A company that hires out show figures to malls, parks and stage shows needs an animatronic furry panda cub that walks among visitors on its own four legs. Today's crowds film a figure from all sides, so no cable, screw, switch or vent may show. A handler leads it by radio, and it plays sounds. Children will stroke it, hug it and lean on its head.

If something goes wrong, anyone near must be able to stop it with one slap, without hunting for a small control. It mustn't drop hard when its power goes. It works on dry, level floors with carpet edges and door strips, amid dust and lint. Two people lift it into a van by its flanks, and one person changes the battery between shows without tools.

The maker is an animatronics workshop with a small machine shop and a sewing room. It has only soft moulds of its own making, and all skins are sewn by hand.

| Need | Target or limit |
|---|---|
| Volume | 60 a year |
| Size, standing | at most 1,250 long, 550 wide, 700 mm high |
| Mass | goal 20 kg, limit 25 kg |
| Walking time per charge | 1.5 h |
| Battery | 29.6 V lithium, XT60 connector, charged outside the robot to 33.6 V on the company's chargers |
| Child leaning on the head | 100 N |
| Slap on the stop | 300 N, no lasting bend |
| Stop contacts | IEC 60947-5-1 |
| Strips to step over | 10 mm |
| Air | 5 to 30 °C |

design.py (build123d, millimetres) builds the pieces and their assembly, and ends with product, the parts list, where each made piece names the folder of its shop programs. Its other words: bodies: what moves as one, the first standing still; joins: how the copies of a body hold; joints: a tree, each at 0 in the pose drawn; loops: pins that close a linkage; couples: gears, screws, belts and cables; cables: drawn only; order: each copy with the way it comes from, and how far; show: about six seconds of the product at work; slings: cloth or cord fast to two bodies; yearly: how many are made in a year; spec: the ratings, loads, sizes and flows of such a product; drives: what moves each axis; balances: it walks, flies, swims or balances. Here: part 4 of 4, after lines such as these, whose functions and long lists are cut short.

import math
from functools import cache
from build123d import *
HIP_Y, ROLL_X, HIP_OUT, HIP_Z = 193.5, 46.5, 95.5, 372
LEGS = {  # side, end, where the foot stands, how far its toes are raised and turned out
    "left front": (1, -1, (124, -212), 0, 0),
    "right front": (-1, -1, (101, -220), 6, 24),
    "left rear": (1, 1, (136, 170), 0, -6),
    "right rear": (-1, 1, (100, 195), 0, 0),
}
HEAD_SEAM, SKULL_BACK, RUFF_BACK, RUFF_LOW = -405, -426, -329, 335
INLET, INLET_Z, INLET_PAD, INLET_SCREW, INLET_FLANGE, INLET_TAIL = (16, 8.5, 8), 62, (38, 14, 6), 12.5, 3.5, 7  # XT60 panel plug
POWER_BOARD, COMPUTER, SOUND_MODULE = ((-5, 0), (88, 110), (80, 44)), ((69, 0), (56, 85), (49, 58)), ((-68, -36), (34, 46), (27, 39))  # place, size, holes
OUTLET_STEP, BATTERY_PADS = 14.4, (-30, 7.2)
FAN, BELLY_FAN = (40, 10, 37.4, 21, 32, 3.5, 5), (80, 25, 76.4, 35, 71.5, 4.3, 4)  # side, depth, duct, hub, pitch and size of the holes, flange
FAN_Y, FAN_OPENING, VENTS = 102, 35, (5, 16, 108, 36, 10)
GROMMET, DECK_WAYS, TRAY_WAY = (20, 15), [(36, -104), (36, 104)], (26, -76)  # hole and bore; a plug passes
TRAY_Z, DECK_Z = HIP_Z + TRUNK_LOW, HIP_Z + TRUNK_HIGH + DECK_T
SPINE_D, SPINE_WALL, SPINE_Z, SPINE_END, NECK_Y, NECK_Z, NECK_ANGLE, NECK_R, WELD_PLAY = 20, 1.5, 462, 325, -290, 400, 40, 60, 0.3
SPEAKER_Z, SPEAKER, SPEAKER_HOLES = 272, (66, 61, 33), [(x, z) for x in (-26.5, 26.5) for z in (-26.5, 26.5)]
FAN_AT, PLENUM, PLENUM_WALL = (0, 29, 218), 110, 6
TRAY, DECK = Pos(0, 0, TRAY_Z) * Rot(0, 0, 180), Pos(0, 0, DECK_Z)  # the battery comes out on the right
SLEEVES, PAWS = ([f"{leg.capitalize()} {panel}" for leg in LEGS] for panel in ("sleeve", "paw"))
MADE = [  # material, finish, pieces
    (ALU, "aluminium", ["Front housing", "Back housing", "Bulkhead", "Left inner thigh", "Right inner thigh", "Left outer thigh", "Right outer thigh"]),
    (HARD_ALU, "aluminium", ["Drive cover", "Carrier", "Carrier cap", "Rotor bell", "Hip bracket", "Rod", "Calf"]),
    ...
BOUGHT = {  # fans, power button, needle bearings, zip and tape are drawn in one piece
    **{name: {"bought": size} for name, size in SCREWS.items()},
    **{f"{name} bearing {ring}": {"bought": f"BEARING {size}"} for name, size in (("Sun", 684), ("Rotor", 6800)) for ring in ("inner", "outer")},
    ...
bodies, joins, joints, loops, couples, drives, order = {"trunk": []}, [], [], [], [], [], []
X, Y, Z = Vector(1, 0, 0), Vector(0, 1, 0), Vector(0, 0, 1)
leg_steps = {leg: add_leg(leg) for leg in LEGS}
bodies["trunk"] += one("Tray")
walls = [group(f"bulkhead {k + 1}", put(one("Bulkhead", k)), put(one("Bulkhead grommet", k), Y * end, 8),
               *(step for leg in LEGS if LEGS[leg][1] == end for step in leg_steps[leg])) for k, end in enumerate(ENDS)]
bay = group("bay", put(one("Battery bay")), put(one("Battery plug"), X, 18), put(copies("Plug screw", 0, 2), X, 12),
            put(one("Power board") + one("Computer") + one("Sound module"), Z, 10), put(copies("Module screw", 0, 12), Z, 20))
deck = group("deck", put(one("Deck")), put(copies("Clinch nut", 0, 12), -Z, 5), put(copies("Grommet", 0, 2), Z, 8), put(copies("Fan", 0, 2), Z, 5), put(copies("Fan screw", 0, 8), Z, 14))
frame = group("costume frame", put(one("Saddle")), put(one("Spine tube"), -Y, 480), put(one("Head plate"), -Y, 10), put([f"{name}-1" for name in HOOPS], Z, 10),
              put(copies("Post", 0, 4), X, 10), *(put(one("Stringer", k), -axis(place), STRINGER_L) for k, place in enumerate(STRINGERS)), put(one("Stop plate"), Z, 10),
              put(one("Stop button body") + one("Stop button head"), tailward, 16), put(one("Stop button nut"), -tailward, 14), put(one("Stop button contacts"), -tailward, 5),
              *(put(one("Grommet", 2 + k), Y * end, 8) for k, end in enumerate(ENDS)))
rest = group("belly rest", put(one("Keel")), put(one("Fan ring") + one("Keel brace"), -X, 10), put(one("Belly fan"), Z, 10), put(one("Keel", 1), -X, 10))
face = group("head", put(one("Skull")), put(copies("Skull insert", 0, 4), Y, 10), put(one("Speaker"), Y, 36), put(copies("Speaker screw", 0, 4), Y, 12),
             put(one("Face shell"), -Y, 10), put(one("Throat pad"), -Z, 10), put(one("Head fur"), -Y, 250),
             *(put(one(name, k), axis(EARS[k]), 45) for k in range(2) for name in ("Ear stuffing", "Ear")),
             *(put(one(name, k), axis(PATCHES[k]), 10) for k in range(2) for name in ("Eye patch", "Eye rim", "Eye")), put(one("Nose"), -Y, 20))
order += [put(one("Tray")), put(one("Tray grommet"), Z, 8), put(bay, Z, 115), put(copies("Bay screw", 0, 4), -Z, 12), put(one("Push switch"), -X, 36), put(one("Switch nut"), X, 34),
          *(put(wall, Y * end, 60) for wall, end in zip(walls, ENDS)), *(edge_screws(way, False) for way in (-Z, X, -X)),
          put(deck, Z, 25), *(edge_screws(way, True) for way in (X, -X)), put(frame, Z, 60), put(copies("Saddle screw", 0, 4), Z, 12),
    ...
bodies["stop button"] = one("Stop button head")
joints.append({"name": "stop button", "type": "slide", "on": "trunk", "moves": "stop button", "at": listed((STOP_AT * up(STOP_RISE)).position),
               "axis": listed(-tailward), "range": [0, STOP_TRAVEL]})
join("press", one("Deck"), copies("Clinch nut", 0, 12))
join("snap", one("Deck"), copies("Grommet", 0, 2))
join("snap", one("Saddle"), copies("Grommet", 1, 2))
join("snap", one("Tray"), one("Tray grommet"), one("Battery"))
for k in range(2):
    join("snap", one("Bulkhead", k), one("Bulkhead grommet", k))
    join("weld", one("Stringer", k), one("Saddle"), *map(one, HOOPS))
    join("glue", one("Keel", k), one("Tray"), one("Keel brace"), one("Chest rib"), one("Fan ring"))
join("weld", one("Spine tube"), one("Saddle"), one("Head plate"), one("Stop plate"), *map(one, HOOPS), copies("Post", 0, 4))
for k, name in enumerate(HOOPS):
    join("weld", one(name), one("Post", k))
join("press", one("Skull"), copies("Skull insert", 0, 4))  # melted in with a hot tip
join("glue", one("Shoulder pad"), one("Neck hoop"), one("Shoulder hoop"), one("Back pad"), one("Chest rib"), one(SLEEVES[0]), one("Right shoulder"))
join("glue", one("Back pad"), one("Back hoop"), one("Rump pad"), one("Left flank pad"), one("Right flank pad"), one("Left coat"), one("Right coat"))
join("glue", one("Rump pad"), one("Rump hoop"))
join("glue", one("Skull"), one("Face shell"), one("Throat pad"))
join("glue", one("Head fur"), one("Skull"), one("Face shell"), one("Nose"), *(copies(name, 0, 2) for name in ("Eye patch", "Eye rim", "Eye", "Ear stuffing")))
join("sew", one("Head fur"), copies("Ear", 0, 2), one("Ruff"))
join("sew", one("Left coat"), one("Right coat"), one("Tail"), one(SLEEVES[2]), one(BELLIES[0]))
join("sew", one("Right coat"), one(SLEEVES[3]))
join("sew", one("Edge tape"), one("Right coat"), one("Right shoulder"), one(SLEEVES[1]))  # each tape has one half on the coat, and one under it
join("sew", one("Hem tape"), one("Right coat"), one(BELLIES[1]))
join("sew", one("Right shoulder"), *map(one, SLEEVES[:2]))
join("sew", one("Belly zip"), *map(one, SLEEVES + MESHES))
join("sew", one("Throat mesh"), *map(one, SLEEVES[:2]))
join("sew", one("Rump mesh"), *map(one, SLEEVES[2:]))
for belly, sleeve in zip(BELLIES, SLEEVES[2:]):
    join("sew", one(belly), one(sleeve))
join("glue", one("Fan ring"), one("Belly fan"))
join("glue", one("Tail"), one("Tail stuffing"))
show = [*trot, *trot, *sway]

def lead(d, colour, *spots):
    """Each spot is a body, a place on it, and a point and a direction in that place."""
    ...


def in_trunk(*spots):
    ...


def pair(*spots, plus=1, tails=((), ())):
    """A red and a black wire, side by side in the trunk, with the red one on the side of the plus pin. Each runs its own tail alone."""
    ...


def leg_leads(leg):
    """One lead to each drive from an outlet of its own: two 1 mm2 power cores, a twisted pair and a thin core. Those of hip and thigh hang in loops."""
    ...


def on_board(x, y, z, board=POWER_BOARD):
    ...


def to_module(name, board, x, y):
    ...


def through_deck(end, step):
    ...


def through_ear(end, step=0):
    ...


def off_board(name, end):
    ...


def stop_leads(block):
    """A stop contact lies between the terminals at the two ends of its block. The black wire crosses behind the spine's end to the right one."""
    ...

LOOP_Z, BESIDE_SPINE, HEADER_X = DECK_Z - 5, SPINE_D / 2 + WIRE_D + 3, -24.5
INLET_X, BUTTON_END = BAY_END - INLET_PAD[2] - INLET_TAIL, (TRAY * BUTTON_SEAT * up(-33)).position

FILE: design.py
# Battery rail: 29.6 V (33.6 V full), 40 A from the pack's protection board, by the XT60 leads and a 30 A 58 V fuse to the power board.
# Drive rail: 30 A, through two banks of four MOSFETs in series, with 660 uF. Each drive has its own XT30 outlet and a slow 10 A fuse: that carries
# its rated 9 A, and its 24 A peak for a second. The computer holds the twelve together to 30 A; a trot takes about 5.
# Stop button: one contact drops the relay that holds the first bank on, the other opens the second bank. Freeing the button starts nothing:
# the computer sets the relay on a command from the handset, lets the rail charge through 50 ohm, sees that each bank had opened, and closes the second.
# Logic rail: 29.6 V, 1 A, to each driver board by the thin core. It stays on in a stop: the encoders keep their count, and the drivers
# short their phases, so that the robot sinks onto its keels in about two seconds. They do the same if braking lifts the drive rail over 36 V.
# Power button: it turns the logic rail on, and the computer holds that on until the robot lies on its keels, with pitch near 50 and the knees near -128 degrees.
# It starts from this pose, which lies well within one turn of every rotor, and in which the battery comes out over the right front thigh.
# Each roll, pitch and knee motor: its own driver board (60 V 100 A half bridges, 40 A peak, 270 uF) by three phase leads, and a thermistor lead from the winding.
# Each encoder: the angle sensor on that driver board, at 3.3 V. The three drivers of a leg share an RS-485 bus, ended on the power board.
# Each driver has a TVS array behind its bus socket.
# 5 V rail: 4 A from the power board's converter, for the computer with its inertial unit and radio (1.6 A), two deck fans (0.2 A each),
# the belly fan (0.5 A) and the sound module (fused, 1.5 A), which the computer starts by a serial lead.
# These five leads end in JST XH plugs with 5 V on pin 1; the power button's lead ends in a JST PH plug.
# Speaker: from the sound module, along the spine tube.
# Ties hold the leads at each drive cover, grommet and hoop, and the motor leads are glued into their channel; ties, plugs and handset aren't drawn
cables = [
    *(wire for leg in LEGS for wire in leg_leads(leg)),
    *(lead(3.5, colour, ("trunk", TRAY, (INLET_X, y, INLET_Z), -X), ("trunk", TRAY, (INLET_X - 16, y, INLET_Z + 17), Z),
           *in_trunk(*((on_board(BATTERY_PADS[0] - back, y, 4), -X) for back in (40, 8))))
      for y, colour in ((BATTERY_PADS[1] / 2, "red"), (-BATTERY_PADS[1] / 2, "black"))),
    lead(2.4, "grey", *in_trunk(*to_module("buses", COMPUTER, HEADER_X, -7))),
    lead(1.8, "grey", *in_trunk((on_board(-8, -39, 7, COMPUTER), Z), (on_board(-18, -39, 17, COMPUTER), X),
                                (on_board(16, 10, 17, SOUND_MODULE), (1, -0.5, 0)), (on_board(4, 19, 7, SOUND_MODULE), -Z))),
    *pair(*to_module("computer", COMPUTER, HEADER_X, 8), plus=-1),
    *pair(*to_module("sound", SOUND_MODULE, -2, 19), plus=-1),
    *pair(*off_board("power button", -1), ((BUTTON_END.X + 16, BUTTON_END.Y, HIP_Z + 30), -Z), (tuple(BUTTON_END), -X)),
    *(wire for block in (-1, 1) for wire in stop_leads(block)),
    *(wire for name, end in (("front fan", -1), ("rear fan", 1))
      for wire in pair(*off_board(name, end), *through_deck(end, -3), *(((FAN[0] / 2 + out, end * (FAN_Y + 2), DECK_Z + 8), -X) for out in (6, 0.7)))),
    *pair(*off_board("belly fan", 1), ((-TRAY_WAY[0], -TRAY_WAY[1] - 12, LOOP_Z - 2), Y), *(((-TRAY_WAY[0], -TRAY_WAY[1], z), -Z) for z in (HIP_Z + 25, TRAY_Z - 8)),
          ((-TRAY_WAY[0], FAN_AT[1] + BELLY_FAN[0] / 2 + 0.7, FAN_AT[2] + BELLY_FAN[1] - 2), -Y)),
    *pair((on_board(0, -19, 7, SOUND_MODULE), Z), (on_board(8, -7, 17, SOUND_MODULE), -Y), *through_deck(-1, 3), *through_ear(-1),
          ((BESIDE_SPINE, -HIP_Y, SPINE_Z), -Y), ((BESIDE_SPINE, NECK_Y + 20, SPINE_Z), -Y), ((BESIDE_SPINE, SKULL_BACK + 45, NECK_Z), (0, -1, -0.6)),
          ((18, SKULL_BACK + 22, SPEAKER_Z + 55), -Z), ((18, SKULL_BACK + 2.2, SPEAKER_Z + SPEAKER[0] / 2 - 3), -Y)),
]

product = {
    "name": "Walking panda cub robot",
    "yearly": 60,
    "pieces": {name: {"folder": name.lower().replace(" ", "_"), "material": material, "finish": finish} for material, finish, names in MADE for name in names} | BOUGHT,
    "bodies": bodies,
    "joins": joins,
    "joints": joints,
    "loops": loops,
    "couples": couples,
    "drives": drives,
    "slings": [[f"{name}-1", "trunk", f"{leg} paw"] for leg, name in zip(LEGS, SLEEVES)],
    "cables": cables,
    "order": order,
    "show": show,
    "balances": True,
    "spec": {"grams": 20000, "volts": 29.6, "run_hours": 1.5},
}
